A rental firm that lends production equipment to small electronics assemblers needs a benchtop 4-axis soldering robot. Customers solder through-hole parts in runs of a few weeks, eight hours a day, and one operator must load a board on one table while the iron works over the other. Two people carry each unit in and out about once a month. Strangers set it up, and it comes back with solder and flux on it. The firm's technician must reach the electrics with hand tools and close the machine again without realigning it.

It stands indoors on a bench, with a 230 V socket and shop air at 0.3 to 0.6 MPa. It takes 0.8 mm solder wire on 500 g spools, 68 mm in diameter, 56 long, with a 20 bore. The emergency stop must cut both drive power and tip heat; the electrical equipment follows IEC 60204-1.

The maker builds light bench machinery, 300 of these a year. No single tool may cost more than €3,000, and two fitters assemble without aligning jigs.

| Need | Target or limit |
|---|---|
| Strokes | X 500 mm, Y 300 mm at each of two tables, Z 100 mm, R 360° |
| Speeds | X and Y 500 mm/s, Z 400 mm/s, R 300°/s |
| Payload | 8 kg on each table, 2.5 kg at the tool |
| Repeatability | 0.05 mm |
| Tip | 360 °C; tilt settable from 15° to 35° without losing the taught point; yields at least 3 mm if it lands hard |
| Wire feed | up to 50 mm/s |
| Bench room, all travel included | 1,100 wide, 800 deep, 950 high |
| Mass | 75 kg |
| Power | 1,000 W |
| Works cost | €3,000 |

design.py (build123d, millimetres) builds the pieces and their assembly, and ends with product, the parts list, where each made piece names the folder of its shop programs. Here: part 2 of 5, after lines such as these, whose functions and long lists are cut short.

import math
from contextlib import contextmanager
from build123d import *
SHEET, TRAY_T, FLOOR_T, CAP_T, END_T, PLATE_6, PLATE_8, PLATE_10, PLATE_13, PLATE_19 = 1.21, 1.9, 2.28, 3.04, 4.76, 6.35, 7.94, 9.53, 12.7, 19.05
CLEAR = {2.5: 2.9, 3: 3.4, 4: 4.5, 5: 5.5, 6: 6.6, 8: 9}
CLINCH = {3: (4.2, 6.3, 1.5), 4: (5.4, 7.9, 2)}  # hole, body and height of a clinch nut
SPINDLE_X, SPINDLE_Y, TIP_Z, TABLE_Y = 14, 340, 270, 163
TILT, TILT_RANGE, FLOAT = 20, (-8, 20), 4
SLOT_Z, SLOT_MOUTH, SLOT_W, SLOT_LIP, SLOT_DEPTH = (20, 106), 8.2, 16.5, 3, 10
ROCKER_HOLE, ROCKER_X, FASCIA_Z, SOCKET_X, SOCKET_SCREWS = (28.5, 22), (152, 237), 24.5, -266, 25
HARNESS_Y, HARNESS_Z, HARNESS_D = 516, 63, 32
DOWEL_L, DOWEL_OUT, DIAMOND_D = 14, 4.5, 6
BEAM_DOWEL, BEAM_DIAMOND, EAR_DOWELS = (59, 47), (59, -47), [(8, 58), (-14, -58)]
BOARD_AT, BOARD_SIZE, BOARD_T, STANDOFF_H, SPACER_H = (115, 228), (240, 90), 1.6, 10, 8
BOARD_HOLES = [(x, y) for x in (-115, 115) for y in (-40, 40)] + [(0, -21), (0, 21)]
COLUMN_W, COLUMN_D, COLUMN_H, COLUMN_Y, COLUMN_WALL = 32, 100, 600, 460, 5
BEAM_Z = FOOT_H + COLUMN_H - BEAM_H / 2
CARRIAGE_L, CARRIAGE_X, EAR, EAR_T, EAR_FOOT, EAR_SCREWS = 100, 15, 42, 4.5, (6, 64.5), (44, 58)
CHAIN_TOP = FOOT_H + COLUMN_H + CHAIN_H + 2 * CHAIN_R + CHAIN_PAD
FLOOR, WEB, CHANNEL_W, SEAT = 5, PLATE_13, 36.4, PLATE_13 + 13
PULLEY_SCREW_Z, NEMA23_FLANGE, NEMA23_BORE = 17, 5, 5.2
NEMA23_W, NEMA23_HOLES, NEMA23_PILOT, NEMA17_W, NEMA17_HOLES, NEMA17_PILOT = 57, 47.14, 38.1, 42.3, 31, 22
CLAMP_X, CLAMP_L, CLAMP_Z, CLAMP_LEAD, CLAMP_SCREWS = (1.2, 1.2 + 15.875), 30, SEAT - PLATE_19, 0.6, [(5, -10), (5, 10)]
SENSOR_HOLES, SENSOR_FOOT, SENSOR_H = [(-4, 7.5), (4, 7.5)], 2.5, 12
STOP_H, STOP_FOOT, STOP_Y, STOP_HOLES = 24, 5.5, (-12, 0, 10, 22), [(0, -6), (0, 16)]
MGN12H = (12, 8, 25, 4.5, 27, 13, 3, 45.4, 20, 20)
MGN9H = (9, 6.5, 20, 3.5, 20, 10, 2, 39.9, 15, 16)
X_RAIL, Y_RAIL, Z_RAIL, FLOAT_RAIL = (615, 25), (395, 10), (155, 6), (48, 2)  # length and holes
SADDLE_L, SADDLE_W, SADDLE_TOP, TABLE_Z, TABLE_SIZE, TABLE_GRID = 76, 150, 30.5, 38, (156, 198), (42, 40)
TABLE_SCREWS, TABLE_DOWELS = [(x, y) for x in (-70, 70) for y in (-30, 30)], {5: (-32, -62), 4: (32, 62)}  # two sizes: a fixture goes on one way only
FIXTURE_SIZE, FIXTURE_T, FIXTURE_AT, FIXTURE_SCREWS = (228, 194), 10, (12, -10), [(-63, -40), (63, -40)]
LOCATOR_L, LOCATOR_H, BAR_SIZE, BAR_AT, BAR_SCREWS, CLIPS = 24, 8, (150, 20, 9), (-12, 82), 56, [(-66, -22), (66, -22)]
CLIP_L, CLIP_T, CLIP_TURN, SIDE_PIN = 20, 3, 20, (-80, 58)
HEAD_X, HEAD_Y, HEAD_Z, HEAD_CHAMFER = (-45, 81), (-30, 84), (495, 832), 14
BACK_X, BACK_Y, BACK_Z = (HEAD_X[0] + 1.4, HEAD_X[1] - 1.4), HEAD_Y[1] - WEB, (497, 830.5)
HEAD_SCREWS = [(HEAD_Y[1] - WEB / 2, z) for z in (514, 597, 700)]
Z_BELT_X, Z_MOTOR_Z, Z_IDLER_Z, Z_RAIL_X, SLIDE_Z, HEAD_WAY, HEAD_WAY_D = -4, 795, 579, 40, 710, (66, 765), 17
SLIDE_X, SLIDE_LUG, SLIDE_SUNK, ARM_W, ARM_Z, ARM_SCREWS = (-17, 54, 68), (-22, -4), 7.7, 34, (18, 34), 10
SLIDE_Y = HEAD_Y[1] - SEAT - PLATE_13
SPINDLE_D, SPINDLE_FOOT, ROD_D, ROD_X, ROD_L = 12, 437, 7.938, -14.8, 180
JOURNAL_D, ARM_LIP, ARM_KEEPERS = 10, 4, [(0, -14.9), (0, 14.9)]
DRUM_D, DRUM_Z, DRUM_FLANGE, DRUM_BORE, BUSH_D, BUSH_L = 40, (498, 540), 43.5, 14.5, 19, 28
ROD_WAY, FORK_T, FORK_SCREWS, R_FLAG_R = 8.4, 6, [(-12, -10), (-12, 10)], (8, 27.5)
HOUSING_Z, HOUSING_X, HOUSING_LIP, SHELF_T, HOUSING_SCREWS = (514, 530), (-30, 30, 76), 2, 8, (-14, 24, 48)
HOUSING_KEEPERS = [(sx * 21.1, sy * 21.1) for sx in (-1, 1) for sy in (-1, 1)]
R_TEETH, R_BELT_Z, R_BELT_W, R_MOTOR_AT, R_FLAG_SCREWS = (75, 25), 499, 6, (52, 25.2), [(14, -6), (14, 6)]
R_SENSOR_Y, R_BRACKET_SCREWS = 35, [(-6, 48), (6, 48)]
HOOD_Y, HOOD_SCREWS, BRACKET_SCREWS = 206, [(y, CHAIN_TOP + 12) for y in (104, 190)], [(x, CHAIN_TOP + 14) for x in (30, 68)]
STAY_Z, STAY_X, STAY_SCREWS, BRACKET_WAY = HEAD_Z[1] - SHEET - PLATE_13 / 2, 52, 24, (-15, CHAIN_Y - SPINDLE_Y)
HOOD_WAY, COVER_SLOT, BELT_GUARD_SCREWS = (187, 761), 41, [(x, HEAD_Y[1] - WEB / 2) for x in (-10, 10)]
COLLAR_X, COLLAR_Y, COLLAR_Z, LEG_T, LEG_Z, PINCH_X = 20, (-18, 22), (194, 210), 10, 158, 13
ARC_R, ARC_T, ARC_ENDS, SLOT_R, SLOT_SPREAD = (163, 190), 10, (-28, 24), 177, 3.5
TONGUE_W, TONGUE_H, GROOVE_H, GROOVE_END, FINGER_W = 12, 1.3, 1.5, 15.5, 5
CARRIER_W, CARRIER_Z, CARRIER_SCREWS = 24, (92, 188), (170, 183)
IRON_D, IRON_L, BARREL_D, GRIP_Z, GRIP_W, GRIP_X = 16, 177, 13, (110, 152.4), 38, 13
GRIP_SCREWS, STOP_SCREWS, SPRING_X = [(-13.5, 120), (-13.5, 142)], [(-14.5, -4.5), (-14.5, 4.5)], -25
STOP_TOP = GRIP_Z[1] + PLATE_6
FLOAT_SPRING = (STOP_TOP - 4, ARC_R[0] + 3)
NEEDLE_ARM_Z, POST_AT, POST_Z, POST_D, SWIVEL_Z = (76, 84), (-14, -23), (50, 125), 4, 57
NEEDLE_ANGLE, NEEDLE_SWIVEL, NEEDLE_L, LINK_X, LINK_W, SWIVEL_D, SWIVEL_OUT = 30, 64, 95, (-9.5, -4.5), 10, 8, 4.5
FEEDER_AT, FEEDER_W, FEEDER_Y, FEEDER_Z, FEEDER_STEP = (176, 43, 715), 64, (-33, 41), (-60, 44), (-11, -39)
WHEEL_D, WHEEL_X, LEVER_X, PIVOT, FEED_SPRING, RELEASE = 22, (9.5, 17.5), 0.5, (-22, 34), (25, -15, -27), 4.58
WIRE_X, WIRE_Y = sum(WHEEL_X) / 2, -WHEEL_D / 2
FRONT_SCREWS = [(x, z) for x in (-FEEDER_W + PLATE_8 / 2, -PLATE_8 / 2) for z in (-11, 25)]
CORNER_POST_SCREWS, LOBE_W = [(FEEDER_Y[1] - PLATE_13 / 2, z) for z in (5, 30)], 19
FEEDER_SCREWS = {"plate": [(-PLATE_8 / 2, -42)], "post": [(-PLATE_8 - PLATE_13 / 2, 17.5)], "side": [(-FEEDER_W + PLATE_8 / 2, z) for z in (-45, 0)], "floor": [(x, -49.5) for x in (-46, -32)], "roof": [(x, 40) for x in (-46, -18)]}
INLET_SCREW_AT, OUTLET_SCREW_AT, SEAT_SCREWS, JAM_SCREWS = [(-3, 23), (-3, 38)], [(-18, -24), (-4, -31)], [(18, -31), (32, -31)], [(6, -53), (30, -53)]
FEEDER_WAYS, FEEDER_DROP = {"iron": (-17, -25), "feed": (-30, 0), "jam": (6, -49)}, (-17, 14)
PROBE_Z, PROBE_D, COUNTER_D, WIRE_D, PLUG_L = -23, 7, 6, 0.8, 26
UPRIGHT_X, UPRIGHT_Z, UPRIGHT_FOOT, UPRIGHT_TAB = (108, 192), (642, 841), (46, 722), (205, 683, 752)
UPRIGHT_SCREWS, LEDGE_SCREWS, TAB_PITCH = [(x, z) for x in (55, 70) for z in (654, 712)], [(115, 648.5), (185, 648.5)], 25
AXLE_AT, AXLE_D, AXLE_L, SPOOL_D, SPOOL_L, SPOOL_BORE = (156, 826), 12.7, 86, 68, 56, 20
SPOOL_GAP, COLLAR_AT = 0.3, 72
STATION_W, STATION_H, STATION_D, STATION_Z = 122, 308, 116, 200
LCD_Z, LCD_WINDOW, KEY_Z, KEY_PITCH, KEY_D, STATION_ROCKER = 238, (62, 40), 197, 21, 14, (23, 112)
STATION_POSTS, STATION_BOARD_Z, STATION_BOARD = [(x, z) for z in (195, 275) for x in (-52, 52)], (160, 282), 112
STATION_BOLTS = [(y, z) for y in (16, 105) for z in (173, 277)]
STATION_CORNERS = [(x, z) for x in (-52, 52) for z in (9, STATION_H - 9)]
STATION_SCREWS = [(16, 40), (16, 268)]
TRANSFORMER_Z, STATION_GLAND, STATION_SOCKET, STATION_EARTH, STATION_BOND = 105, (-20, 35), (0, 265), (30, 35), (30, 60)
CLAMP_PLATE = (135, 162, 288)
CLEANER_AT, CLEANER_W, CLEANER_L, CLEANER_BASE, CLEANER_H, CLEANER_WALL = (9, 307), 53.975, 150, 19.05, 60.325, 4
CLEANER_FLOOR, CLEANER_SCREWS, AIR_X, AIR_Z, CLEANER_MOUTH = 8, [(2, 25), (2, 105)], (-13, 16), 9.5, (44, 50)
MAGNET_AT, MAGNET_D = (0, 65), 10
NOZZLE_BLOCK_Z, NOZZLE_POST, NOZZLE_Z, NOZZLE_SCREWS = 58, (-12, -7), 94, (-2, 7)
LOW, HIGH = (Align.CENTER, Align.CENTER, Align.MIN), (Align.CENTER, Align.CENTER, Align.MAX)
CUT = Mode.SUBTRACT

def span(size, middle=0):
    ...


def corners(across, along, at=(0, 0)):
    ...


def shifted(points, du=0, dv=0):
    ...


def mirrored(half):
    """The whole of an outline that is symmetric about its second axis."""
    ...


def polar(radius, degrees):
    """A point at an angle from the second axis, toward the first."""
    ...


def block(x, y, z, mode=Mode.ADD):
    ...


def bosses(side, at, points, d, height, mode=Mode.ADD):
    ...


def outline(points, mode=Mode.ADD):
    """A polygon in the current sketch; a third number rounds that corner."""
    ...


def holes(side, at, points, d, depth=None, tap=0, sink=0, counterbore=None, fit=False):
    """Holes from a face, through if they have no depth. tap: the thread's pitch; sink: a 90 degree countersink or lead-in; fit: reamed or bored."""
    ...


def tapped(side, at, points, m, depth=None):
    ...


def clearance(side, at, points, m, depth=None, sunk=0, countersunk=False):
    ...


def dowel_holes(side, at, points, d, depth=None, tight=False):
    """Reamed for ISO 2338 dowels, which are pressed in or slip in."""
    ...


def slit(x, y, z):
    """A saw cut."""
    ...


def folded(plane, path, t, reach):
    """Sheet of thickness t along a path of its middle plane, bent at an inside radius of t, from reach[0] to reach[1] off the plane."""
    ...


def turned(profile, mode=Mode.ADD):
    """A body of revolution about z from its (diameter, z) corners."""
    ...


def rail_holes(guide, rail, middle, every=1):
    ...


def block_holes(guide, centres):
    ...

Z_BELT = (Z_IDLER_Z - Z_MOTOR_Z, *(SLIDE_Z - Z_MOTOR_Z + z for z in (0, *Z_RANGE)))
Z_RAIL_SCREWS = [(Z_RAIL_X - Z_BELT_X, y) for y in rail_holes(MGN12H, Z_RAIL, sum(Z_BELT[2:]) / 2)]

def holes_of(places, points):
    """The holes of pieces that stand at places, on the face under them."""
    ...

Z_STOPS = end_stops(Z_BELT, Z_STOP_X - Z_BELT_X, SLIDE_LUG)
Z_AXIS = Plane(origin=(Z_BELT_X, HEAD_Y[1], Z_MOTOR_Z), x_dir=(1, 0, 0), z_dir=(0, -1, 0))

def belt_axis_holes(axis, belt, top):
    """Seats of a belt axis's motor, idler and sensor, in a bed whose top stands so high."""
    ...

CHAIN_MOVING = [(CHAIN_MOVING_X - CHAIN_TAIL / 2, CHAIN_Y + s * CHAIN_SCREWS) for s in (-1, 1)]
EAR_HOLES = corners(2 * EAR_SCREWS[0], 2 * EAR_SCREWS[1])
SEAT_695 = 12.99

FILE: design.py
def make_table():
    with BuildPart() as table:
        with BuildSketch():
            RectangleRounded(*TABLE_SIZE, 2)
        extrude(amount=PLATE_8)
        tapped("+Z", PLATE_8, [((i - 1.5) * TABLE_GRID[0], (k - 2) * TABLE_GRID[1]) for i in range(4) for k in range(5)], 4)
        clearance("+Z", PLATE_8, TABLE_SCREWS, 4, sunk=4.2)
        for d, at in TABLE_DOWELS.items():
            dowel_holes("+Z", PLATE_8, [at], d, tight=True)
    return table.part


LOCATORS = [Pos(sx * FIXTURE_SIZE[0] / 2, sy * FIXTURE_SIZE[1] / 2) * Rot(0, 0, turn) for sx, sy, turn in ((-1, -1, 0), (1, -1, 90), (1, 1, 180), (-1, 1, 270))]
LOCATOR_SCREWS = [(6, 18), (18, 6)]


def make_fixture():
    grooves, groove_r, scallop = (-41, -14, 11, 35, 58), 260, 34
    located, clocked = shifted(TABLE_DOWELS.values(), -FIXTURE_AT[0], -FIXTURE_AT[1])
    with BuildPart() as fixture:
        with BuildSketch():
            RectangleRounded(*FIXTURE_SIZE, 4)
            with Locations(*[(x, 6) for x in span(FIXTURE_SIZE[0])]):
                Circle(scallop, mode=CUT)
            with Locations(clocked):
                SlotCenterToCenter(2, 4.02, rotation=math.degrees(math.atan2(clocked[1] - located[1], clocked[0] - located[0])), mode=CUT)
        extrude(amount=FIXTURE_T)
        with BuildSketch(Plane.XY.offset(FIXTURE_T)):
            for y in grooves:
                SlotArc(Edge.make_three_point_arc(*[Vector(*polar(-groove_r, a)) + Vector(-6, y + groove_r - 6) for a in (-13, 0, 13)]), 6)
        extrude(amount=-2, mode=CUT)
        clearance("+Z", FIXTURE_T, shifted(FIXTURE_SCREWS, -FIXTURE_AT[0], -FIXTURE_AT[1]), 4, sunk=5)
        dowel_holes("-Z", 0, [located], 5)
        dowel_holes("+Z", FIXTURE_T, [SIDE_PIN], 4, tight=True)  # the board's side stop
        tapped("+Z", FIXTURE_T, holes_of(LOCATORS, LOCATOR_SCREWS) + CLIPS, 3)
        tapped("+Z", FIXTURE_T, [(x, BAR_AT[1]) for x in span(2 * BAR_SCREWS, BAR_AT[0])], 4)
    return fixture.part


def make_corner_locator():
    half = LOCATOR_L / 2
    with BuildPart() as locator:
        with BuildSketch():
            outline([(0, 0, 4), (LOCATOR_L, 0, 1), (LOCATOR_L, half, 1), (half, half, 3.5), (half, LOCATOR_L, 1), (0, LOCATOR_L, 1)])
        extrude(amount=LOCATOR_H)
        clearance("+Z", LOCATOR_H, LOCATOR_SCREWS, 3, sunk=3)
    return locator.part


def make_fence():
    with BuildPart() as fence:
        with BuildSketch():
            RectangleRounded(*BAR_SIZE[:2], 2)
        extrude(amount=BAR_SIZE[2])
        with BuildSketch(Plane.XY.offset(BAR_SIZE[2])), Locations(*[(x, -4) for x in span(2 * BAR_SCREWS)]):
            RectangleRounded(14, 22, 4)
        extrude(amount=-4, mode=CUT)
        clearance("+Z", BAR_SIZE[2] - 4, [(x, 0) for x in span(2 * BAR_SCREWS)], 4)
    return fence.part


def make_board_clip():
    """A spring finger, set to the board's size by its screw: bent back by 1, its nose presses the board against the fence with 2 N."""
    hub, arm, nose = 8, 2, 6
    with BuildPart() as clip:
        with BuildSketch() as face:
            Circle(hub / 2)
            Rectangle(CLIP_L, arm, align=(Align.MIN, Align.CENTER))
            with Locations((CLIP_L, 0)):
                Circle(nose / 2)
            fillet([v for v in face.vertices() if abs(abs(v.Y) - arm / 2) < 0.01], 3.5)
        extrude(amount=CLIP_T)
        clearance("+Z", CLIP_T, [(0, 0)], 3)
    return clip.part


# ---------------------------------------------------------------- head

CARRIAGE_SCREWS, HEAD_DOWELS = shifted(EAR_HOLES, CARRIAGE_X, BEAM_Z), shifted(EAR_DOWELS, CARRIAGE_X, BEAM_Z)
STAY_HOLES, STAY_TOP = [(x, STAY_Z) for x in span(STAY_SCREWS, STAY_X)], [(STAY_X, HEAD_Y[1] + PLATE_13 / 2)]
HOUSING_HOLES = [(x, sum(HOUSING_Z) / 2) for x in HOUSING_SCREWS]


def make_back_plate():
    with BuildPart() as plate:
        block(BACK_X, (BACK_Y, HEAD_Y[1]), BACK_Z)
        with BuildSketch(Plane.XZ.offset(-BACK_Y)), Locations((Z_BELT_X, (Z_IDLER_Z - 52 + Z_MOTOR_Z) / 2)):
            RectangleRounded(CHANNEL_W, Z_MOTOR_Z - Z_IDLER_Z + 52, 6)
        extrude(amount=FLOOR - WEB, mode=CUT)
        belt_axis_holes(Z_AXIS, Z_BELT, WEB)
        tapped(Z_AXIS, WEB, Z_RAIL_SCREWS, 3, 8)
        tapped(Z_AXIS, WEB, holes_of(Z_STOPS, STOP_HOLES), 4, WEB + 1)
        holes("-Y", BACK_Y, [HEAD_WAY], HEAD_WAY_D)
        tapped("+Y", HEAD_Y[1], CARRIAGE_SCREWS, 5)
        dowel_holes("+Y", HEAD_Y[1], HEAD_DOWELS, 4)
        tapped("+Y", HEAD_Y[1], BRACKET_SCREWS + UPRIGHT_SCREWS + STAY_HOLES, 4, 9.5)
        clearance("+Y", HEAD_Y[1], HOUSING_HOLES, 5, sunk=5.7)
        tapped("-Z", BACK_Z[0], BELT_GUARD_SCREWS, 3, 7.5)
        for side, at in zip(("-X", "+X"), BACK_X):
            tapped(side, at, HEAD_SCREWS, 3, 7.5)
    return plate.part


SLIDE_BLOCK, SLIDE_CLAMP = block_holes(MGN12H, [(Z_RAIL_X, 0)]), shifted(CLAMP_SCREWS, Z_BELT_X)
ARM_HOLES = [(x, SLIDE_Y + PLATE_13 / 2) for x in (-ARM_SCREWS, ARM_SCREWS)]


def make_slide_plate():
    """The arm lies on its top edge, and its lug runs between the buffers."""
    left, right, lug = SLIDE_X
    with BuildPart() as plate:
        with BuildSketch(Plane.XZ.offset(-SLIDE_Y)):
            outline([(left, SLIDE_LUG[0], 2), (lug, SLIDE_LUG[0]), (lug, SLIDE_LUG[1]), (right, SLIDE_LUG[1], 1.7), (right, ARM_Z[0], 2), (left, ARM_Z[0])])
        extrude(amount=-PLATE_13)
        clearance("-Y", SLIDE_Y, SLIDE_BLOCK + SLIDE_CLAMP, 3, sunk=SLIDE_SUNK)
        tapped("+Z", ARM_Z[0], ARM_HOLES, 4, 10)
    return plate.part


def make_spindle_arm():
    """It floats by 0.75 on its screws, which are tightened at the bottom of the stroke: so the spindle brings it in line with the ball bush."""
    with BuildPart() as arm:
        with BuildSketch(Plane.XY.offset(ARM_Z[0])):
            outline(mirrored([(ARM_W / 2, SLIDE_Y + PLATE_13), (ARM_W / 2, -19, 10)]))
        extrude(amount=ARM_Z[1] - ARM_Z[0])
        holes("+Z", ARM_Z[1], [(0, 0)], 19)
        holes("+Z", ARM_Z[1], [(0, 0)], 21.99, ARM_Z[1] - ARM_Z[0] - ARM_LIP, sink=22.6, fit=True)  # seat of two 6900 bearings
        tapped("+Z", ARM_Z[1], ARM_KEEPERS, 4, 9)
        holes("+Z", ARM_Z[1], ARM_HOLES, 5.5)
    return arm.part


SHOULDER_Z = SLIDE_Z + ARM_Z[0] + ARM_LIP


def make_spindle():
    foot, journal = SPINDLE_FOOT - SHOULDER_Z, 12
    with BuildPart() as spindle:
        turned([(0, foot), (SPINDLE_D - 1, foot), (SPINDLE_D, foot + 0.5), (SPINDLE_D, 0), (JOURNAL_D, 0), (JOURNAL_D, journal - 1), (JOURNAL_D - 1.6, journal - 1), (JOURNAL_D - 1.6, journal + 1),
                (JOURNAL_D, journal + 1), (JOURNAL_D, journal + 11.2), (JOURNAL_D - 1.6, journal + 12), (0, journal + 12)])  # journal and M10 x 1 thread
    return spindle.part


def make_drive_rod():
    with BuildPart() as rod:
        turned([(0, 0), (ROD_D - 1, 0), (ROD_D, 0.5), (ROD_D, ROD_L - 0.5), (ROD_D - 1, ROD_L), (0, ROD_L)])
    return rod.part


R_MOTOR_SCREWS = corners(NEMA17_HOLES, NEMA17_HOLES, R_MOTOR_AT)


def make_r_housing():
    left, step, right = HOUSING_X
    front, shelf = HEAD_Y[0] + 1.5, span(NEMA17_W + 8, R_MOTOR_AT[1])
    with BuildPart() as housing:
        with BuildSketch(Plane.XY.offset(HOUSING_Z[0])):
            outline([(left, BACK_Y), (left, front, 6), (step, front, 6), (step, shelf[0], 6), (right, shelf[0], 3), (right, BACK_Y)])
            with Locations(R_MOTOR_AT):
                SlotCenterToCenter(2, NEMA17_PILOT + 0.2, mode=CUT)
            with Locations(*R_MOTOR_SCREWS):
                SlotCenterToCenter(2, CLEAR[3], mode=CUT)
        extrude(amount=HOUSING_Z[1] - HOUSING_Z[0])
        with BuildSketch(Plane.XY.offset(HOUSING_Z[0] + SHELF_T)):
            outline([(step, shelf[0] - 10), (right, shelf[0] - 10), (right, shelf[1]), (step, shelf[1], 6)])
        extrude(amount=HOUSING_Z[1] - HOUSING_Z[0], mode=CUT)
        holes("+Z", HOUSING_Z[1], [(0, 0)], 49)
        holes("+Z", HOUSING_Z[1], [(0, 0)], 51.985, HOUSING_Z[1] - HOUSING_Z[0] - HOUSING_LIP, sink=52.6, fit=True)  # seat of two 6808 bearings
        tapped("+Z", HOUSING_Z[1], HOUSING_KEEPERS, 4, 9)
        tapped("+Z", HOUSING_Z[1], R_BRACKET_SCREWS, 3, 8)
        tapped("+Y", BACK_Y, HOUSING_HOLES, 5, 11)
    return housing.part


def make_r_drum():
    (z0, z1), seat, bore = DRUM_Z, DRUM_D + 0.01, BUSH_D - 0.015  # seat of a KH1228 ball bush, tight enough to take up its play
    with BuildPart() as drum:
        turned([(BUSH_D + 0.6, z0), (DRUM_D - 0.6, z0), (seat, z0 + 0.5), (seat, HOUSING_Z[1]), (DRUM_FLANGE, HOUSING_Z[1]), (DRUM_FLANGE, z1), (DRUM_BORE, z1), (DRUM_BORE, z0 + BUSH_L), (bore, z0 + BUSH_L), (bore, z0 + 0.4)])
        holes("+Z", z1, [(ROD_X, 0)], ROD_WAY)
        tapped("+Z", z1, R_FLAG_SCREWS + FORK_SCREWS, 3, 7)
    return drum.part


def make_rod_bush():
    """Takes the drive rod round between the flanks of a slot, and leaves it free toward the spindle and away from it."""
    with BuildPart() as fork:
        with BuildSketch(Plane.XY.offset(DRUM_Z[1])):
            outline(mirrored([(14, 7, 1), (14, 16, 2), (7, 21, 1)]))
            with Locations((0, 5 - ROD_X)):
                SlotCenterToCenter(12, ROD_D + 0.03, rotation=90, mode=CUT)
        extrude(amount=FORK_T)
        clearance("+Z", DRUM_Z[1] + FORK_T, [(y, -x) for x, y in FORK_SCREWS], 3)
    return fork.part


def make_r_flag():
    """A half disc: the sensor is dark from R 0 to 180 and lit from -180 to 0, so it tells the way to the home edge at 0."""
    with BuildPart() as flag:
        with BuildSketch(Plane.XY.offset(DRUM_Z[1])):
            Circle(R_FLAG_R[1])
            Circle(R_FLAG_R[0], mode=CUT)
            Rectangle(R_FLAG_R[1], 2 * R_FLAG_R[1], align=(Align.MIN, Align.CENTER), mode=Mode.INTERSECT)
        extrude(amount=SHEET)
        clearance("+Z", DRUM_Z[1] + SHEET, R_FLAG_SCREWS, 3)
    return flag.part


R_SENSOR = Plane(origin=(0, R_SENSOR_Y, DRUM_Z[1] + SHEET / 2), x_dir=(0, 0, 1), z_dir=(0, -1, 0))


def make_sensor_bracket():
    with BuildPart() as bracket:
        block(span(26), (R_SENSOR_Y, R_SENSOR_Y + PLATE_19), (HOUSING_Z[1], HOUSING_Z[1] + PLATE_19))
        clearance("+Z", HOUSING_Z[1] + PLATE_19, R_BRACKET_SCREWS, 3)
        tapped(R_SENSOR, 0, SENSOR_HOLES, 3, 6)
        holes(R_SENSOR, 0, [(0, 0)], 4)
    return bracket.part


def make_head_cover():
    t, c = SHEET, HEAD_CHAMFER
    x0, x1, y0, y1 = HEAD_X[0] + t / 2, HEAD_X[1] - t / 2, HEAD_Y[0] + t / 2, HEAD_Y[1]
    flat, gap = (x0 + c + 2, x1 - c - 2), 0.2
    with BuildPart() as cover:
        folded(Plane.XY, [(x0, y1), (x0, y0 + c), (x0 + c, y0), (x1 - c, y0), (x1, y0 + c), (x1, y1)], t, (HEAD_Z[0] + 2 * t, HEAD_Z[1] - 2 * t))
        folded(Plane.YZ, [(y1, HEAD_Z[0] + t / 2), (y0, HEAD_Z[0] + t / 2), (y0, HEAD_Z[1] - t / 2), (y1, HEAD_Z[1] - t / 2)], t, flat)
        for z in (HEAD_Z[0], HEAD_Z[1] - t):
            with BuildSketch(Plane.XY.offset(z)):
                outline([(flat[0], y0 + 3), (x0 + c - 3, y0 + 3), (x0 - t / 2 + gap, y0 + c), (x0 - t / 2 + gap, y1), (x1 + t / 2 - gap, y1), (x1 + t / 2 - gap, y0 + c), (x1 - c + 3, y0 + 3), (flat[1], y0 + 3)])
            extrude(amount=t)
        with BuildSketch(Plane.XY.offset(HEAD_Z[0])), Locations((0, y1 / 2 + 10)):
            SlotCenterToCenter(y1 + 20, COVER_SLOT, rotation=90)
        extrude(amount=t, mode=CUT)
        clearance("+X", HEAD_X[1], HEAD_SCREWS, 3)
    return cover.part


def make_belt_guard():
    """Closes the cover's slot under the R belt."""
    half = COVER_SLOT / 2 - 0.3
    with BuildPart() as guard:
        with BuildSketch(Plane.XY.offset(BACK_Z[0])):
            outline(mirrored([(half, 10), (half, HEAD_Y[1], 1)]))
            Circle(COVER_SLOT / 2, mode=CUT)
        extrude(amount=-TRAY_T)
        clearance("+Z", BACK_Z[0], BELT_GUARD_SCREWS, 3)
    return guard.part


def make_chain_bracket():
    t, z = TRAY_T, CHAIN_TOP + TRAY_T / 2
    x0, x1, y0 = BACK_X[0] + t / 2, BACK_X[1] - t / 2, HEAD_Y[1] + t / 2
    with BuildPart() as bracket:
        folded(Plane.XZ, [(x0, z + 18), (x0, z), (x1, z), (x1, z + 18)], t, (2 * SHEET + 1 - HOOD_Y, -y0 - 1.5 * t - 2))
        folded(Plane.YZ, [(y0, z + 22), (y0, z), (y0 + 20, z)], t, (22, x1 - 1.5 * t - 1))
        holes("+Z", CHAIN_TOP + t, [BRACKET_WAY], HARNESS_D)
        clearance("+Y", HEAD_Y[1] + t, BRACKET_SCREWS, 4, t)
        holes("+Z", CHAIN_TOP + t, shifted(CHAIN_MOVING, -SPINDLE_X, -SPINDLE_Y), CLINCH[3][0])
        for side, at in zip(("-X", "+X"), BACK_X):
            holes(side, at, HOOD_SCREWS, CLINCH[3][0], t + 0.1)
    return bracket.part


def make_hood_stay():
    """Ties the hood's roof to the back plate, so that the hood's sides carry the chain bracket."""
    with BuildPart() as stay:
        block(span(STAY_SCREWS + 12, STAY_X), (HEAD_Y[1], HEAD_Y[1] + PLATE_13), span(PLATE_13, STAY_Z))
        clearance("+Y", HEAD_Y[1] + PLATE_13, STAY_HOLES, 4)
        tapped("+Z", STAY_Z + PLATE_13 / 2, STAY_TOP, 4)
    return stay.part


def make_motor_hood():
    t = SHEET
    x0, x1, y0, y1, top = HEAD_X[0] + t / 2, HEAD_X[1] - t / 2, HEAD_Y[1] + 0.3, HOOD_Y - t / 2, HEAD_Z[1] - t / 2
    with BuildPart() as hood:
        folded(Plane.XZ, [(x0, CHAIN_TOP + 1), (x0, top), (x1, top), (x1, CHAIN_TOP + 1)], t, (1.5 * t - y1, -y0))
        folded(Plane.YZ, [(y0, top), (y1, top), (y1, CHAIN_TOP + 1)], t, (x0 + 1.5 * t + 0.5, x1 - 1.5 * t - 0.5))
        with BuildSketch(Plane.XZ.offset(-y1)), Locations((sum(HEAD_X) / 2, Z_MOTOR_Z - 5)), GridLocations(12, 1, 7, 1):
            SlotOverall(50, 4, rotation=90)  # vents
        extrude(amount=t, both=True, mode=CUT)
        clearance("+X", HEAD_X[1], HOOD_SCREWS, 3)
        clearance("+Z", HEAD_Z[1], STAY_TOP, 4, t + 1)
        holes("+X", HEAD_X[1], [HOOD_WAY], 18, t + 1)
    return hood.part


# ---------------------------------------------------------------- iron holder

ARC_X = (-COLLAR_X - ARC_T, -COLLAR_X)
ARC_SCREWS = [polar(SLOT_R, a) for a in (-SLOT_SPREAD, SLOT_SPREAD)]
FLOAT_BLOCK_Z, FLOAT_RAIL_Z = GRIP_Z[1] - 1 - MGN9H[7] / 2, GRIP_Z[1] - FLOAT_RAIL[0] / 2
IRON = Plane(Rot(-TILT, 0, 0))
ROD_SEAT = 14

def make_collar():
    top, cut = COLLAR_Z[1], 1.5
    with BuildPart() as collar:
        block(span(2 * COLLAR_X), COLLAR_Y, COLLAR_Z)
        block((-COLLAR_X, LEG_T - COLLAR_X), COLLAR_Y, (LEG_Z, top))
        with BuildSketch(Plane.YZ.offset(-COLLAR_X)):  # runs in the arc's groove, and keeps the tip on the spindle's axis
            Circle(SLOT_R + TONGUE_W / 2 - 0.03)
            Circle(SLOT_R - TONGUE_W / 2, mode=CUT)
            outline([(COLLAR_Y[0], LEG_Z), (COLLAR_Y[1], LEG_Z), (COLLAR_Y[1], top), (COLLAR_Y[0], top)], Mode.INTERSECT)
        extrude(amount=-TONGUE_H)
        holes("+Z", top, [(0, 0)], SPINDLE_D + 0.02, top - COLLAR_Z[0] + 1, sink=SPINDLE_D + 0.8, fit=True)
        holes("+Z", top, [(ROD_X, 0)], ROD_D + 0.01, ROD_SEAT, sink=8.5, fit=True)
        tapped("-Y", COLLAR_Y[0], [(ROD_X, top - ROD_SEAT / 2)], 3, -COLLAR_Y[0] - 2)
        slit((SPINDLE_D / 2 - 1, COLLAR_X), span(cut), COLLAR_Z)
        tapped("-Y", COLLAR_Y[0], [(PINCH_X, sum(COLLAR_Z) / 2)], 4, 1 - COLLAR_Y[0])
        clearance("+Y", COLLAR_Y[1], [(PINCH_X, sum(COLLAR_Z) / 2)], 4, COLLAR_Y[1], sunk=5)
        tapped("-X", -COLLAR_X - TONGUE_H, ARC_SCREWS, 4, TONGUE_H + LEG_T + 1)
    return collar.part


def arc_about_tip(radius, ends):
    return Edge.make_three_point_arc(*[polar(radius, a) for a in (ends[0], sum(ends) / 2, ends[1])])


def make_arc():
    spread = SLOT_SPREAD - math.degrees(0.2 / SLOT_R)
    ends = (-spread - TILT_RANGE[1], spread - TILT_RANGE[0])
    with BuildPart() as arc:
        with BuildSketch(Plane.YZ.offset(ARC_X[0])) as face:
            Circle(ARC_R[1])
            Circle(ARC_R[0], mode=CUT)
            outline([(0, 0), *(polar(2 * ARC_R[1], a) for a in ARC_ENDS)], Mode.INTERSECT)
            fillet(face.vertices(), 2)
            SlotArc(arc_about_tip(SLOT_R, ends), CLEAR[4], mode=CUT)
        extrude(amount=ARC_T)
        with BuildSketch(Plane.YZ.offset(ARC_X[1])):
            SlotArc(arc_about_tip(SLOT_R, (ARC_ENDS[0] - 1, GROOVE_END)), TONGUE_W)
        extrude(amount=-GROOVE_H, mode=CUT)
        tapped("-X", ARC_X[0], [polar(r, TILT) for r in CARRIER_SCREWS], 4)
        holes(Plane(origin=IRON.origin, x_dir=IRON.x_dir, z_dir=-IRON.z_dir), 1 - ARC_R[0], [(SPRING_X, 0)], 5.2, FLOAT_SPRING[1] - ARC_R[0] + 1)  # spring seat
    return arc.part


def make_carrier():
    with BuildPart() as carrier:
        with BuildSketch(Plane.YZ.offset(ARC_X[0])), Locations((0, sum(CARRIER_Z) / 2)):
            RectangleRounded(CARRIER_W, CARRIER_Z[1] - CARRIER_Z[0], 3)
            window = PLATE_6 + FLOAT + 1
            with Locations((0, GRIP_Z[1] + window / 2 - sum(CARRIER_Z) / 2)):
                RectangleRounded(FINGER_W + 3.6, window, 1.6, mode=CUT)  # the float stop's finger rests on its sill
        extrude(amount=-PLATE_6)
        clearance("-X", ARC_X[0] - PLATE_6, [(0, z) for z in CARRIER_SCREWS], 4)
        clearance("-X", ARC_X[0] - PLATE_6, block_holes(MGN9H, [(0, FLOAT_BLOCK_Z)]), 3, sunk=0.85)
    return carrier.part


FLOAT_RAIL_SCREWS = [(0, z) for z in rail_holes(MGN9H, FLOAT_RAIL, FLOAT_RAIL_Z)]


def make_iron_clamp():
    with BuildPart() as clamp:
        with BuildSketch(Plane.XY.offset(GRIP_Z[0])), Locations(((ARC_X[1] + GRIP_X) / 2, 0)):
            RectangleRounded(GRIP_X - ARC_X[1], GRIP_W, 1.5)
        extrude(amount=GRIP_Z[1] - GRIP_Z[0])
        holes("+Z", GRIP_Z[1], [(0, 0)], IRON_D + 0.02, sink=IRON_D + 0.8, fit=True)
        slit(span(1.5), (-GRIP_W / 2, 1 - IRON_D / 2), GRIP_Z)
        clearance("+X", GRIP_X, GRIP_SCREWS, 4, GRIP_X, sunk=4.2)
        tapped("-X", ARC_X[1], GRIP_SCREWS, 4, 1 - ARC_X[1])
        tapped("-X", ARC_X[1], FLOAT_RAIL_SCREWS, 3, 7)
        tapped("+Z", GRIP_Z[1], STOP_SCREWS, 3, 7)
    return clamp.part


def make_float_stop():
    with BuildPart() as stop:
        with BuildSketch(Plane.XY.offset(GRIP_Z[1])):
            outline([(x, y, 1) for x, y in [(ARC_X[0] + 1, -9), (-10, -9), (-10, 9), (ARC_X[0] + 1, 9)]])
            with Locations((ARC_X[0], 0)):
                RectangleRounded(2 * PLATE_6 - 1, FINGER_W, 1)
        extrude(amount=PLATE_6)
        clearance("+Z", STOP_TOP, STOP_SCREWS, 3, countersunk=True)
        holes("+Z", STOP_TOP, [(SPRING_X, 0)], 5.2, STOP_TOP - FLOAT_SPRING[0])
    return stop.part


def make_float_spring():
    with BuildPart() as spring:
        turned([(4.2, 0), (5, 0), (5, FLOAT_SPRING[1] - FLOAT_SPRING[0]), (4.2, FLOAT_SPRING[1] - FLOAT_SPRING[0])])
    return spring.part


def make_needle_arm():
    z, tail = sum(NEEDLE_ARM_Z) / 2, 26
    with BuildPart() as arm:
        with BuildSketch(Plane.XY.offset(NEEDLE_ARM_Z[0])):
            outline([(10, tail, 2), (-10, tail, 2), (-10, -8, 4), (POST_AT[0] - 6, -16, 2), (POST_AT[0] - 6, POST_AT[1] - 6, 2), (POST_AT[0] + 6, POST_AT[1] - 6, 2), (POST_AT[0] + 6, -18, 4), (10, -8, 2)])
        extrude(amount=NEEDLE_ARM_Z[1] - NEEDLE_ARM_Z[0])
        holes("+Z", NEEDLE_ARM_Z[1], [(0, 0)], BARREL_D + 0.02, sink=BARREL_D + 0.6, fit=True)
        holes("+Z", NEEDLE_ARM_Z[1], [POST_AT], POST_D + 0.1)
        slit(span(1.5), (BARREL_D / 2 - 1, tail), NEEDLE_ARM_Z)
        clearance("+X", 10, [(tail - 7, z)], 3, 10)
        tapped("-X", -10, [(tail - 7, z)], 3, 11)
        tapped("-X", POST_AT[0] - 6, [(POST_AT[1], z)], 3, 5)
    return arm.part


def make_needle_post():
    with BuildPart() as post:
        Cylinder(POST_D / 2, POST_Z[1] - POST_Z[0], align=LOW)
    return post.part


UPPER_SWIVEL = IRON.from_local_coords((0, POST_AT[1], SWIVEL_Z))
LOWER_SWIVEL = Vector(0, *polar(NEEDLE_SWIVEL, -NEEDLE_ANGLE))
LINK_L = (LOWER_SWIVEL - UPPER_SWIVEL).length
LINK_T, SWIVEL_L = LINK_X[1] - LINK_X[0], 12


def make_needle_link():
    with BuildPart() as link:
        with BuildSketch(), Locations((LINK_L / 2, 0)):
            RectangleRounded(LINK_L + LINK_W, LINK_W + 2, 2)
        extrude(amount=LINK_T / 2, both=True)
        holes("+Z", LINK_T / 2, [(0, 0), (LINK_L, 0)], 5.1)
        tapped("+Y", LINK_W / 2 + 1, [(0, 0), (LINK_L, 0)], 3, 4.5)
    return link.part


def make_swivel():
    with BuildPart() as swivel:
        turned([(0, -LINK_T), (4.4, -LINK_T), (5, 0.3 - LINK_T), (5, 0), (SWIVEL_D, 0), (SWIVEL_D, SWIVEL_L - 0.4), (SWIVEL_D - 0.8, SWIVEL_L), (0, SWIVEL_L)])
        holes("+Y", SWIVEL_D / 2, [(0, SWIVEL_OUT)], POST_D + 0.1)
        tapped("+Z", SWIVEL_L, [(0, 0)], 3, SWIVEL_L - SWIVEL_OUT - 1.2)
    return swivel.part


# ---------------------------------------------------------------- wire feeder

FEEDER_FRONT = FEEDER_Y[0] + END_T
FEED_MOTOR_SCREWS = corners(NEMA17_HOLES, NEMA17_HOLES)


def make_upright():
    on_feeder = lambda points: shifted(points, FEEDER_AT[0], FEEDER_AT[2])
    with BuildPart() as upright:
        with BuildSketch(Plane.XZ):
            outline([(UPRIGHT_FOOT[0], UPRIGHT_Z[0], 2), (UPRIGHT_X[1], UPRIGHT_Z[0], 2), (UPRIGHT_X[1], UPRIGHT_TAB[1], 2), (UPRIGHT_TAB[0], UPRIGHT_TAB[1], 2), (UPRIGHT_TAB[0], UPRIGHT_TAB[2], 2), (UPRIGHT_X[1], UPRIGHT_TAB[2], 2),
                     (UPRIGHT_X[1], UPRIGHT_Z[1], 3), (UPRIGHT_X[0], UPRIGHT_Z[1], 3), (UPRIGHT_X[0], UPRIGHT_FOOT[1], 6), (UPRIGHT_FOOT[0], UPRIGHT_FOOT[1], 2)])
        extrude(amount=-PLATE_6)
        clearance("+Y", PLATE_6, UPRIGHT_SCREWS + on_feeder([p for points in FEEDER_SCREWS.values() for p in points]), 4)
        clearance("+Y", PLATE_6, [AXLE_AT], 6)
        holes("+Y", PLATE_6, [(UPRIGHT_X[1] + 3, sum(UPRIGHT_TAB[1:]) / 2 + k * TAB_PITCH) for k in (-1, 0, 1)], 6.5)
        holes("+Y", PLATE_6, on_feeder(FEEDER_WAYS.values()), 9.5)
        tapped("+Y", PLATE_6, LEDGE_SCREWS, 4)
    return upright.part


def make_feeder_ledge():
    with BuildPart() as ledge:
        with BuildSketch(Plane.XZ), Locations(((LEDGE_SCREWS[0][0] + LEDGE_SCREWS[1][0]) / 2, LEDGE_SCREWS[0][1] + 0.5)):
            RectangleRounded(LEDGE_SCREWS[1][0] - LEDGE_SCREWS[0][0] + 12, 12, 2)
        extrude(amount=CAP_T)
        clearance("-Y", -CAP_T, LEDGE_SCREWS, 4)
    return ledge.part


def make_feeder_plate():
    with BuildPart() as plate:
        with BuildSketch(Plane.YZ):
            outline([(FEEDER_FRONT, FEEDER_STEP[1]), (*FEEDER_STEP, 3), (FEEDER_STEP[0], FEEDER_Z[0]), (FEEDER_Y[1], FEEDER_Z[0]), (FEEDER_Y[1], FEEDER_Z[1]), (FEEDER_FRONT, FEEDER_Z[1])])
        extrude(amount=-PLATE_8)
        holes("+X", 0, [(0, 0)], NEMA17_PILOT + 0.5)  # NEMA 17 pilot
        clearance("+X", 0, FEED_MOTOR_SCREWS + CORNER_POST_SCREWS, 3, countersunk=True)
        tapped("+X", 0, [PIVOT], 4)
        tapped("+X", 0, INLET_SCREW_AT + OUTLET_SCREW_AT + SEAT_SCREWS + JAM_SCREWS, 3)
        tapped("-Y", FEEDER_FRONT, FRONT_SCREWS[2:], 3, 6.5)
        tapped("+Y", FEEDER_Y[1], FEEDER_SCREWS["plate"], 4, 7)
    return plate.part


def make_feeder_side():
    with BuildPart() as side:
        with BuildSketch(Plane.YZ.offset(-FEEDER_W)):
            outline([(FEEDER_FRONT, -54, 2), (FEEDER_Y[1], -54), (FEEDER_Y[1], FEEDER_Z[1]), (22, FEEDER_Z[1], 2), (22, 53, 2), (FEEDER_FRONT, 53, 2)])
        extrude(amount=PLATE_8)
        tapped("-Y", FEEDER_FRONT, FRONT_SCREWS[:2], 3, 6.5)
        tapped("+Y", FEEDER_Y[1], FEEDER_SCREWS["side"], 4, 7)
    return side.part


def make_feeder_front():
    with BuildPart() as front:
        with BuildSketch(Plane.XZ.offset(-FEEDER_FRONT)):
            outline([(x, z, 3) for x, z in [(-FEEDER_W, FEEDER_STEP[1]), (0, FEEDER_STEP[1]), (0, FEEDER_Z[1]), (-FEEDER_W, FEEDER_Z[1])]])
            with Locations((-46, -28)):
                RectangleRounded(9, 15, 2, mode=CUT)
            with Locations((-14, -24)):
                SlotOverall(8, 5, rotation=90, mode=CUT)
        extrude(amount=END_T)
        clearance("-Y", FEEDER_Y[0], FRONT_SCREWS, 3, countersunk=True)
    return front.part


BETWEEN_X, FLOOR_UNDER = (PLATE_8 - FEEDER_W, -PLATE_8), FEEDER_STEP[1] - 20.5


def make_feeder_floor():
    (left, right), face, back = BETWEEN_X, FEEDER_Y[1] - 51, FEEDER_Y[1]
    with BuildPart() as floor:
        with BuildSketch(Plane.XY.offset(FLOOR_UNDER)):
            outline([(left, back), (left, face - LOBE_W, 9), (left + LOBE_W, face - LOBE_W, 9), (left + LOBE_W, face, 4.5), (right, face), (right, back)])
        extrude(amount=FEEDER_STEP[1] - FLOOR_UNDER)
        holes("-Z", FLOOR_UNDER, [FEEDER_DROP], 12, tap=1)  # M12 x 1 for the iron's socket
        tapped("+Y", FEEDER_Y[1], FEEDER_SCREWS["floor"], 4, 7)
    return floor.part


def make_feeder_post():
    """Ties the feeder's plate to the upright."""
    with BuildPart() as post:
        block((-PLATE_8 - PLATE_13, -PLATE_8), (FEEDER_Y[1] - PLATE_13, FEEDER_Y[1]), span(35, FEEDER_SCREWS["post"][0][1]))
        tapped("+X", -PLATE_8, CORNER_POST_SCREWS, 3)
        tapped("+Y", FEEDER_Y[1], FEEDER_SCREWS["post"], 4)
    return post.part


def make_feeder_roof():
    with BuildPart() as roof:
        block(BETWEEN_X, (FEEDER_FRONT, FEEDER_Y[1]), span(PLATE_8, FEEDER_SCREWS["roof"][0][1]))
        tapped("+Y", FEEDER_Y[1], FEEDER_SCREWS["roof"], 4, 7)
    return roof.part


def make_feed_wheel():
    """Its rim is knurled."""
    hub = 13
    with BuildPart() as wheel:
        turned([(5.03, 1.8), (5.63, 1.5), (hub, 1.5), (hub, WHEEL_X[0] - 0.6), (hub + 1.2, WHEEL_X[0]), (WHEEL_D, WHEEL_X[0]), (WHEEL_D, WHEEL_X[1]), (5.03, WHEEL_X[1])])
        tapped("+Y", hub / 2, [(0, 5.5)], 3, 5)
    return wheel.part


def make_pressure_wheel():
    z0, z1 = WHEEL_X
    with BuildPart() as wheel:
        turned([(SEAT_695, z0), (WHEEL_D, z0), (WHEEL_D, WIRE_X - 0.65), (WHEEL_D - 1, WIRE_X - 0.65), (WHEEL_D - 1, WIRE_X + 0.65), (WHEEL_D, WIRE_X + 0.65), (WHEEL_D, z1), (13.6, z1), (SEAT_695, z1 - 0.3)])
    return wheel.part


def make_feed_lever():
    y0, y1, z1, z0 = PIVOT[0] - 5.5, PIVOT[0] + 5.5, -8, FEED_SPRING[1]
    with BuildPart() as lever:
        with BuildSketch(Plane.YZ.offset(LEVER_X)):
            outline([(y0, PIVOT[1] + 5.5, 5), (y0, z0, 4), (FEEDER_Y[1] - 3, z0, 2), (FEEDER_Y[1] - 3, z1, 2), (y1, z1, 3), (y1, PIVOT[1] + 5.5, 5)])
        extrude(amount=PLATE_8)
        holes("+X", LEVER_X + PLATE_8, [PIVOT], 5.03, sink=5.6, fit=True)
        tapped("+X", LEVER_X + PLATE_8, [(-WHEEL_D, 0)], 5)
        holes("-Z", z0, [(LEVER_X + PLATE_8 / 2, FEED_SPRING[0])], 5.2, 2)  # spring seat
    return lever.part


def make_feed_spring():
    length = FEED_SPRING[1] - FEED_SPRING[2] + 4
    with BuildPart() as spring:
        turned([(3.4, 0), (5, 0), (5, length), (3.4, length)])
    return spring.part


def make_spring_seat():
    top = FEED_SPRING[2]
    with BuildPart() as seat:
        block((0, PLATE_10), span(22, FEED_SPRING[0]), (top - PLATE_8, top))
        clearance("+X", PLATE_10, SEAT_SCREWS, 3)
        holes("+Z", top, [(LEVER_X + PLATE_8 / 2, FEED_SPRING[0])], 5.2, 2)
    return seat.part


INLET_Z, OUTLET_Z, GUIDE_X = (17, 56), (-17 - PLATE_19, -17), PLATE_19


def make_inlet_guide():
    with BuildPart() as guide:
        block((0, GUIDE_X), (WIRE_Y - 4.5, 2), INLET_Z)
        holes("+Z", INLET_Z[1], [(WIRE_X, WIRE_Y)], 2, 20, sink=5)
        holes("-Z", INLET_Z[0], [(WIRE_X, WIRE_Y)], 2, 20)
        clearance("+X", GUIDE_X, INLET_SCREW_AT, 3)
    return guide.part


def make_outlet_guide():
    with BuildPart() as guide:
        block((0, GUIDE_X), (-24, 1), OUTLET_Z)
        holes("+Z", OUTLET_Z[1], [(WIRE_X, WIRE_Y)], 1.5, 12, sink=4)
        tapped("-Z", OUTLET_Z[0], [(WIRE_X, WIRE_Y)], 5, 6)
        holes("+Y", 1, [(WIRE_X, PROBE_Z)], PROBE_D, 0.8 - WIRE_Y)  # bares the wire to the counter wheel
        clearance("+X", GUIDE_X, OUTLET_SCREW_AT, 3, sunk=3.5)
    return guide.part


def make_spool_axle():
    with BuildPart() as axle:
        turned([(0, 0), (AXLE_D, 0), (AXLE_D, AXLE_L - 1), (AXLE_D - 2, AXLE_L), (0, AXLE_L)])
        tapped("-Z", 0, [(0, 0)], 6, 12)
        tapped("+Z", AXLE_L, [(0, 0)], 6, 12)
    return axle.part


def make_spool_sleeve():
    """The spool turns on it, and its head keeps the spool on."""
    bore, journal, head, shoulder = 13, SPOOL_BORE - 0.3, 22, SPOOL_L + 2 * SPOOL_GAP
    with BuildPart() as sleeve:
        turned([(bore, 0), (journal - 2, 0), (journal, 1), (journal, shoulder), (head, shoulder), (head, COLLAR_AT), (bore, COLLAR_AT)])
    return sleeve.part


def make_spool_collar():
    with BuildPart() as collar:
        turned([(AXLE_D + 0.1, 0), (19.05, 0), (19.05, 9.5), (18.05, 10), (AXLE_D + 0.7, 10), (AXLE_D + 0.1, 9.7)])
        tapped("+X", 19.05 / 2, [(0, 5)], 3, 4.5)
    return collar.part


# ---------------------------------------------------------------- temperature station

KEYS = [(k * KEY_PITCH, KEY_Z) for k in (-1, 0, 1)]


def make_station_front():
    t, half = SHEET, STATION_W / 2 - 1.5 * SHEET
    back = STATION_D - t - 0.3
    with BuildPart() as front:
        folded(Plane.YZ, [(back, t / 2), (t / 2, t / 2), (t / 2, STATION_H - t / 2), (back, STATION_H - t / 2)], t, span(2 * (half - 1.5 * t)))
        folded(Plane.XY, [(-half, 24), (-half, t / 2), (half, t / 2), (half, 24)], t, (2 * t, STATION_H - 2 * t))
        with BuildSketch(Plane.XZ):
            with Locations((0, LCD_Z)):
                RectangleRounded(*LCD_WINDOW, 1)
            with Locations(STATION_ROCKER):
                RectangleRounded(*ROCKER_HOLE[::-1], 1.7)
        extrude(amount=-t, mode=CUT)
        holes("-Y", 0, KEYS, KEY_D + 0.6, t)
        holes("-Z", 0, [STATION_BOND], 4, t, fit=True)
        clearance("-Y", 0, STATION_POSTS[:2] + STATION_CORNERS, 3, t)
        holes("-Y", 0, STATION_POSTS[2:], 4.2, t)
        holes("+X", half + t / 2, STATION_BOLTS[:2], CLINCH[4][0], t)  # M4 clinch nuts
        holes("-X", -half - t / 2, STATION_SCREWS, CLINCH[3][0], t)  # M3 clinch nuts
    return front.part


def make_station_tie():
    """One in each corner, from the front to the shell's back."""
    length = STATION_D - 2 * SHEET
    with BuildPart() as tie:
        Cylinder(7.938 / 2, length, align=LOW)
        for side, at in (("-Z", 0), ("+Z", length)):
            tapped(side, at, [(0, 0)], 3, 8)
    return tie.part


def make_station_shell():
    t, half = SHEET, (STATION_W - SHEET) / 2
    with BuildPart() as shell:
        folded(Plane.XY, [(-half, 0), (-half, STATION_D - t / 2), (half, STATION_D - t / 2), (half, 0)], t, (0, STATION_H))
        with BuildSketch(Plane.YZ.offset(-half)), Locations((STATION_D / 2 + 5, STATION_H / 2)), GridLocations(1, 16, 1, 14):
            SlotOverall(56, 4)  # vents
        extrude(amount=t, both=True, mode=CUT)
        clearance("+X", STATION_W / 2, STATION_BOLTS[:2], 4, t)
        holes("+X", STATION_W / 2, STATION_BOLTS[2:], CLINCH[4][0], t)
        clearance("-X", -STATION_W / 2, STATION_SCREWS, 3, t)
        clearance("+Y", STATION_D, STATION_CORNERS, 3, t)
        clearance("+Y", STATION_D, [(0, TRANSFORMER_Z)], 6, t)
        holes("+Y", STATION_D, [STATION_GLAND], 12.2, t)
        holes("+Y", STATION_D, [STATION_SOCKET], 16, t)  # GX16 socket
        holes("+Y", STATION_D, [STATION_EARTH], 4, t, fit=True)
    return shell.part


def make_station_clamp():
    length, z0, z1 = CLAMP_PLATE
    with BuildPart() as plate:
        with BuildSketch(Plane.YZ):
            with Locations((length / 2, (z0 + z1) / 2)):
                RectangleRounded(length, z1 - z0, 2)
            for y, z in STATION_BOLTS:
                with Locations((y + (3 if y < COLUMN_D else -12), z)):
                    SlotOverall(20 if y < COLUMN_D else 68, CLEAR[4], mode=CUT)
        extrude(amount=CAP_T)
    return plate.part


# ---------------------------------------------------------------- tip cleaner

CLEANER_TOP = CLEANER_BASE + CLEANER_H


def make_cleaner_base():
    with BuildPart() as base:
        block(span(CLEANER_W), (0, CLEANER_L), (0, CLEANER_BASE))
        for side, at, x in (("-Y", 0, AIR_X[0]), ("+Y", CLEANER_L, AIR_X[1])):  # air passages
            holes(side, at, [(x, AIR_Z)], 7, CLEANER_L / 2 + 3)
            holes(side, at, [(x, AIR_Z)], 8, 9, tap=1)
        holes("-X", -CLEANER_W / 2, [(CLEANER_L / 2, AIR_Z)], 4.2, CLEANER_W / 2 + AIR_X[1])
        tapped("-X", -CLEANER_W / 2, [(CLEANER_L / 2, AIR_Z)], 5, 7)
        clearance("+Z", CLEANER_BASE, CLEANER_SCREWS, 4)
    return base.part


def make_cleaner_box():
    with BuildPart() as box:
        with BuildSketch(Plane.XZ.offset(-CLEANER_L)), Locations((0, CLEANER_BASE + CLEANER_H / 2)):
            Rectangle(CLEANER_W, CLEANER_H)
            with Locations((0, (CLEANER_FLOOR - CLEANER_WALL) / 2)):
                RectangleRounded(CLEANER_W - 2 * CLEANER_WALL, CLEANER_H - CLEANER_WALL - CLEANER_FLOOR, 0.5, mode=CUT)
        extrude(amount=CLEANER_L - CAP_T)
        with BuildSketch(Plane.XY.offset(CLEANER_TOP)):
            RectangleRounded(CLEANER_MOUTH[0], 2 * CLEANER_MOUTH[1], 6)
        extrude(amount=-CLEANER_WALL, mode=CUT)
        tapped("-Z", CLEANER_BASE, CLEANER_SCREWS, 4, CLEANER_FLOOR + 1)
        holes("-Z", CLEANER_BASE, [MAGNET_AT], MAGNET_D + 0.1, CLEANER_FLOOR + 1)
    return box.part


def make_cleaner_front():
    with BuildPart() as front:
        block(span(CLEANER_W), (0, CAP_T), (CLEANER_BASE, CLEANER_TOP))
        tapped("-Y", 0, [(x, NOZZLE_BLOCK_Z) for x in NOZZLE_SCREWS], 3)
    return front.part


def make_waste_drawer():
    """Its tall wall covers the box's end, so it goes in one way only."""
    t, z = SHEET, CLEANER_BASE + CLEANER_FLOOR + SHEET / 2
    half, y0, y1 = CLEANER_W / 2 - CLEANER_WALL - 0.3 - t / 2, CAP_T + t / 2, CLEANER_L + 0.5 + t / 2
    with BuildPart() as drawer:
        folded(Plane.XZ, [(-half, z + 22), (-half, z), (half, z), (half, z + 22)], t, (1.5 * t - y1, -y0 - 1.5 * t))
        folded(Plane.YZ, [(y0, z + 22), (y0, z), (y1, z), (y1, CLEANER_TOP - 1)], t, span(2 * half - 3 * t))
        holes("+Y", y1 + t / 2, [(0, z + 32)], 18, t)
    return drawer.part


def make_nozzle_block():
    with BuildPart() as holder:
        block((NOZZLE_POST[0] - 7, NOZZLE_SCREWS[1] + 5), (-PLATE_13, 0), span(PLATE_13, NOZZLE_BLOCK_Z))
        clearance("-Y", -PLATE_13, [(x, NOZZLE_BLOCK_Z) for x in NOZZLE_SCREWS], 3)
        holes("+Z", NOZZLE_BLOCK_Z + PLATE_13 / 2, [NOZZLE_POST], 5.1)
        tapped("-X", NOZZLE_POST[0] - 7, [(NOZZLE_POST[1], NOZZLE_BLOCK_Z)], 3, 6)
    return holder.part


def make_nozzle_post():
    with BuildPart() as post:
        Cylinder(2.5, NOZZLE_Z - 40, align=LOW)
    return post.part


def make_nozzle_head():
    """From the top of the post; the air passes behind it."""
    with BuildPart() as head:
        block(span(PLATE_13), (-6.5, 14), span(PLATE_10, -PLATE_10 / 2))
        holes("+Z", 0, [(0, 0)], 5.1)
        tapped("-Y", -6.5, [(0, -PLATE_10 / 2)], 3, 5.5)
        tapped("+X", PLATE_13 / 2, [(8.5, -PLATE_10 / 2)], 5)
    return head.part


# ---------------------------------------------------------------- circuit boards

def make_control_board():
    with BuildPart() as board:
        with BuildSketch():
            Rectangle(*BOARD_SIZE)
            with Locations(*BOARD_HOLES):
                Circle(1.6, mode=CUT)
        extrude(amount=BOARD_T)
    return board.part


STATION_BOARD_MIDDLE = sum(STATION_BOARD_Z) / 2
STATION_BOARD_HOLES = [(-x, z - STATION_BOARD_MIDDLE) for x, z in STATION_POSTS]


def make_station_board():
    with BuildPart() as board:
        with BuildSketch():
            Rectangle(STATION_BOARD, STATION_BOARD_Z[1] - STATION_BOARD_Z[0])
            with Locations(*STATION_BOARD_HOLES):
                Circle(1.6, mode=CUT)
        extrude(amount=BOARD_T)
    return board.part


# ---------------------------------------------------------------- bought: fasteners and bearings

CAP_HEAD, KEY_SIZE = {3: 5.5, 4: 7, 5: 8.5, 6: 10}, {3: 2.5, 4: 3, 5: 4, 6: 5}
NUTS, WASHERS = {3: (5.5, 2.4), 4: (7, 3.2), 6: (10, 5.2), 10: (16, 5)}, {4: (4.3, 9, 0.8), 5: (5.3, 10, 1)}
BEARINGS = {"695": (5, 13, 4), "6900": (10, 22, 6), "6808": (40, 52, 7)}


def hexagon(flats, z0, z1, mode=Mode.ADD):
    with BuildSketch(Plane.XY.offset(z0)) as section:
        RegularPolygon(flats / 2, 6, major_radius=False)
    extrude(section.sketch, amount=z1 - z0, mode=mode)


def make_screw(kind, m, length):
    tip = [(0, -length), (0.78 * m, -length), (m, 0.12 * m - length)]
    head = {"Cap": [(m, 0), (CAP_HEAD[m], 0), (CAP_HEAD[m], 0.9 * m), (0.9 * CAP_HEAD[m], m), (0, m)],
            "Button": [(m, 0), (1.9 * m, 0), (1.9 * m, 0.08 * m), (1.7 * m, 0.25 * m), (1.3 * m, 0.43 * m), (0.8 * m, 0.55 * m), (0, 0.55 * m)],
            "Countersunk": [(m, -0.62 * m), (2.24 * m, 0), (0, 0)],
            "Set": [(m, 0), (0, 0)], "Hex": [(m, 0), (0, 0)]}[kind]
    with BuildPart() as screw:
        turned(tip + head)
        if kind == "Hex":
            hexagon(NUTS[m][0], 0, 2 * m / 3)
        else:
            hexagon(KEY_SIZE[m] if kind == "Cap" else m / 2 if kind == "Set" else 0.62 * m, head[-1][1] - 0.45 * m, head[-1][1], CUT)
    return screw.part


def make_nut(m, flats=0, height=0):
    with BuildPart() as nut:
        hexagon(flats or NUTS[m][0], 0, height or NUTS[m][1])
        Cylinder(m / 2, 40, mode=CUT)
    return nut.part


def make_ring(bore, outside, height):
    with BuildPart() as ring:
        turned([(bore, 0), (outside, 0), (outside, height), (bore, height)])
    return ring.part


def make_round(profile):
    with BuildPart() as piece:
        turned(profile)
    return piece.part


def make_clinch_nut(m):
    shank, body, height = CLINCH[m]
    return make_round([(m, -0.9), (shank, -0.9), (shank, 0), (body, 0), (body, height), (m, height)])


def make_bearing_ring(size, outer):
    bore, outside, width = BEARINGS[size]
    race, seal = bore + 0.32 * (outside - bore), outside - 0.2 * (outside - bore)
    if not outer:
        return make_ring(bore, race, width)
    return make_round([(race, 0.3), (seal, 0.3), (seal, 0), (outside, 0), (outside, width), (seal, width), (seal, width - 0.3), (race, width - 0.3)])


def make_shoulder_screw():
    with BuildPart() as screw:
        turned([(0, -7), (4, -7), (4, 0), (5, 0), (5, 8.5), (9, 8.5), (9, 12.5), (0, 12.5)])
        hexagon(2.5, 10, 12.5, CUT)
    return screw.part


LUG_T, LOCK_T = 0.8, 0.5


def make_earth_lug():
    with BuildPart() as lug:
        with BuildSketch():
            Circle(4)
            Rectangle(14, 4, align=(Align.MIN, Align.CENTER))
            Circle(2.15, mode=CUT)
        extrude(amount=LUG_T)
    return lug.part


def make_dowel(d):
    return make_round([(0, 0), (d - 0.8, 0), (d, 0.4), (d, DOWEL_L - 0.4), (d - 0.8, DOWEL_L), (0, DOWEL_L)])


def make_diamond_pin():
    """Is pressed in up to its head, which locates along its own y only."""
    shoulder = DOWEL_L - DOWEL_OUT
    with BuildPart() as pin:
        turned([(0, 0), (3.2, 0), (4, 0.4), (4, shoulder), (DIAMOND_D, shoulder), (DIAMOND_D, DOWEL_L - 0.6), (DIAMOND_D - 1.2, DOWEL_L), (0, DOWEL_L)])
        with BuildSketch(Plane.XY.offset(shoulder)):
            Circle(DIAMOND_D)
            outline([(-2.4, 0), (0, -4.4), (2.4, 0), (0, 4.4)], CUT)
        extrude(amount=DOWEL_OUT, mode=CUT)
    return pin.part


def make_ball_bush():
    """A drawn cup whose five rows of balls bear on the spindle."""
    with BuildPart() as bush:
        with BuildSketch():
            Circle(BUSH_D / 2)
            Circle(SPINDLE_D / 2 + 0.3, mode=CUT)
            with PolarLocations(SPINDLE_D / 2 + 1, 5):
                Circle(1)
        extrude(amount=BUSH_L)
    return bush.part


def make_t_nut():
    with BuildPart() as nut:
        block(span(18), span(SLOT_W - 0.7), (-SLOT_DEPTH + 1, -SLOT_LIP))
        block(span(18), span(SLOT_MOUTH - 0.3), (-SLOT_LIP, -0.5))
        Cylinder(3, 40, mode=CUT)
    return nut.part


def make_gland():
    with BuildPart() as gland:
        turned([(7, -8), (12, -8), (12, 5.5), (16.7, 5.5), (16.7, 16), (12, 22), (7, 22)])
        hexagon(15, 0, 3.5)
        Cylinder(3.5, 60, mode=CUT)
    return gland.part


# ---------------------------------------------------------------- bought: drives

NEMA23_SHAFT, NEMA17_SHAFT, BRAKE_L = (8, 21), (5, 24), 34


def make_stator(width, length, brake=0):
    screws, pilot, shaft, m = (NEMA23_HOLES, (NEMA23_PILOT, 1.6), NEMA23_SHAFT[0], NEMA23_BORE) if width == NEMA23_W else (NEMA17_HOLES, (NEMA17_PILOT, 2), NEMA17_SHAFT[0], 3)
    with BuildPart() as stator:
        for z0, z1, corner in ((0, -9, 3), (-9, 9 - length, 7), (9 - length, -length, 3)):
            with BuildSketch(Plane.XY.offset(z0)) as section:
                Rectangle(width, width)
                chamfer(section.vertices(), corner)
            extrude(amount=z1 - z0)
        bosses("+Z", 0, [(0, 0)], *pilot)
        if brake:
            bosses("+Z", -length, [(0, 0)], width - 2, -brake)
        bosses("+Z", 0, corners(screws, screws), m, -8, CUT)
        if width == NEMA23_W:  # room for the screws behind the flange
            with BuildSketch(Plane.XY.offset(-NEMA23_FLANGE)), Locations(*corners(screws + 10, screws + 10)):
                RectangleRounded(20, 20, 5)
            extrude(amount=-length, mode=CUT)
        turned([(0, 3), (shaft + 0.06, 3), (shaft + 0.06, -9), (0.6 * width, -9), (0.6 * width, 9 - length), (0, 9 - length)], CUT)
    return stator.part


def make_rotor(width, length):
    shaft, out = NEMA23_SHAFT if width == NEMA23_W else NEMA17_SHAFT
    with BuildPart() as rotor:
        turned([(0, out), (shaft - 0.8, out), (shaft, out - 0.4), (shaft, -9.1), (0.6 * width - 0.2, -9.1), (0.6 * width - 0.2, 9.1 - length), (0, 9.1 - length)])
        block(span(shaft), (shaft / 2 - 0.5, shaft), (out - 16, out), CUT)
    return rotor.part
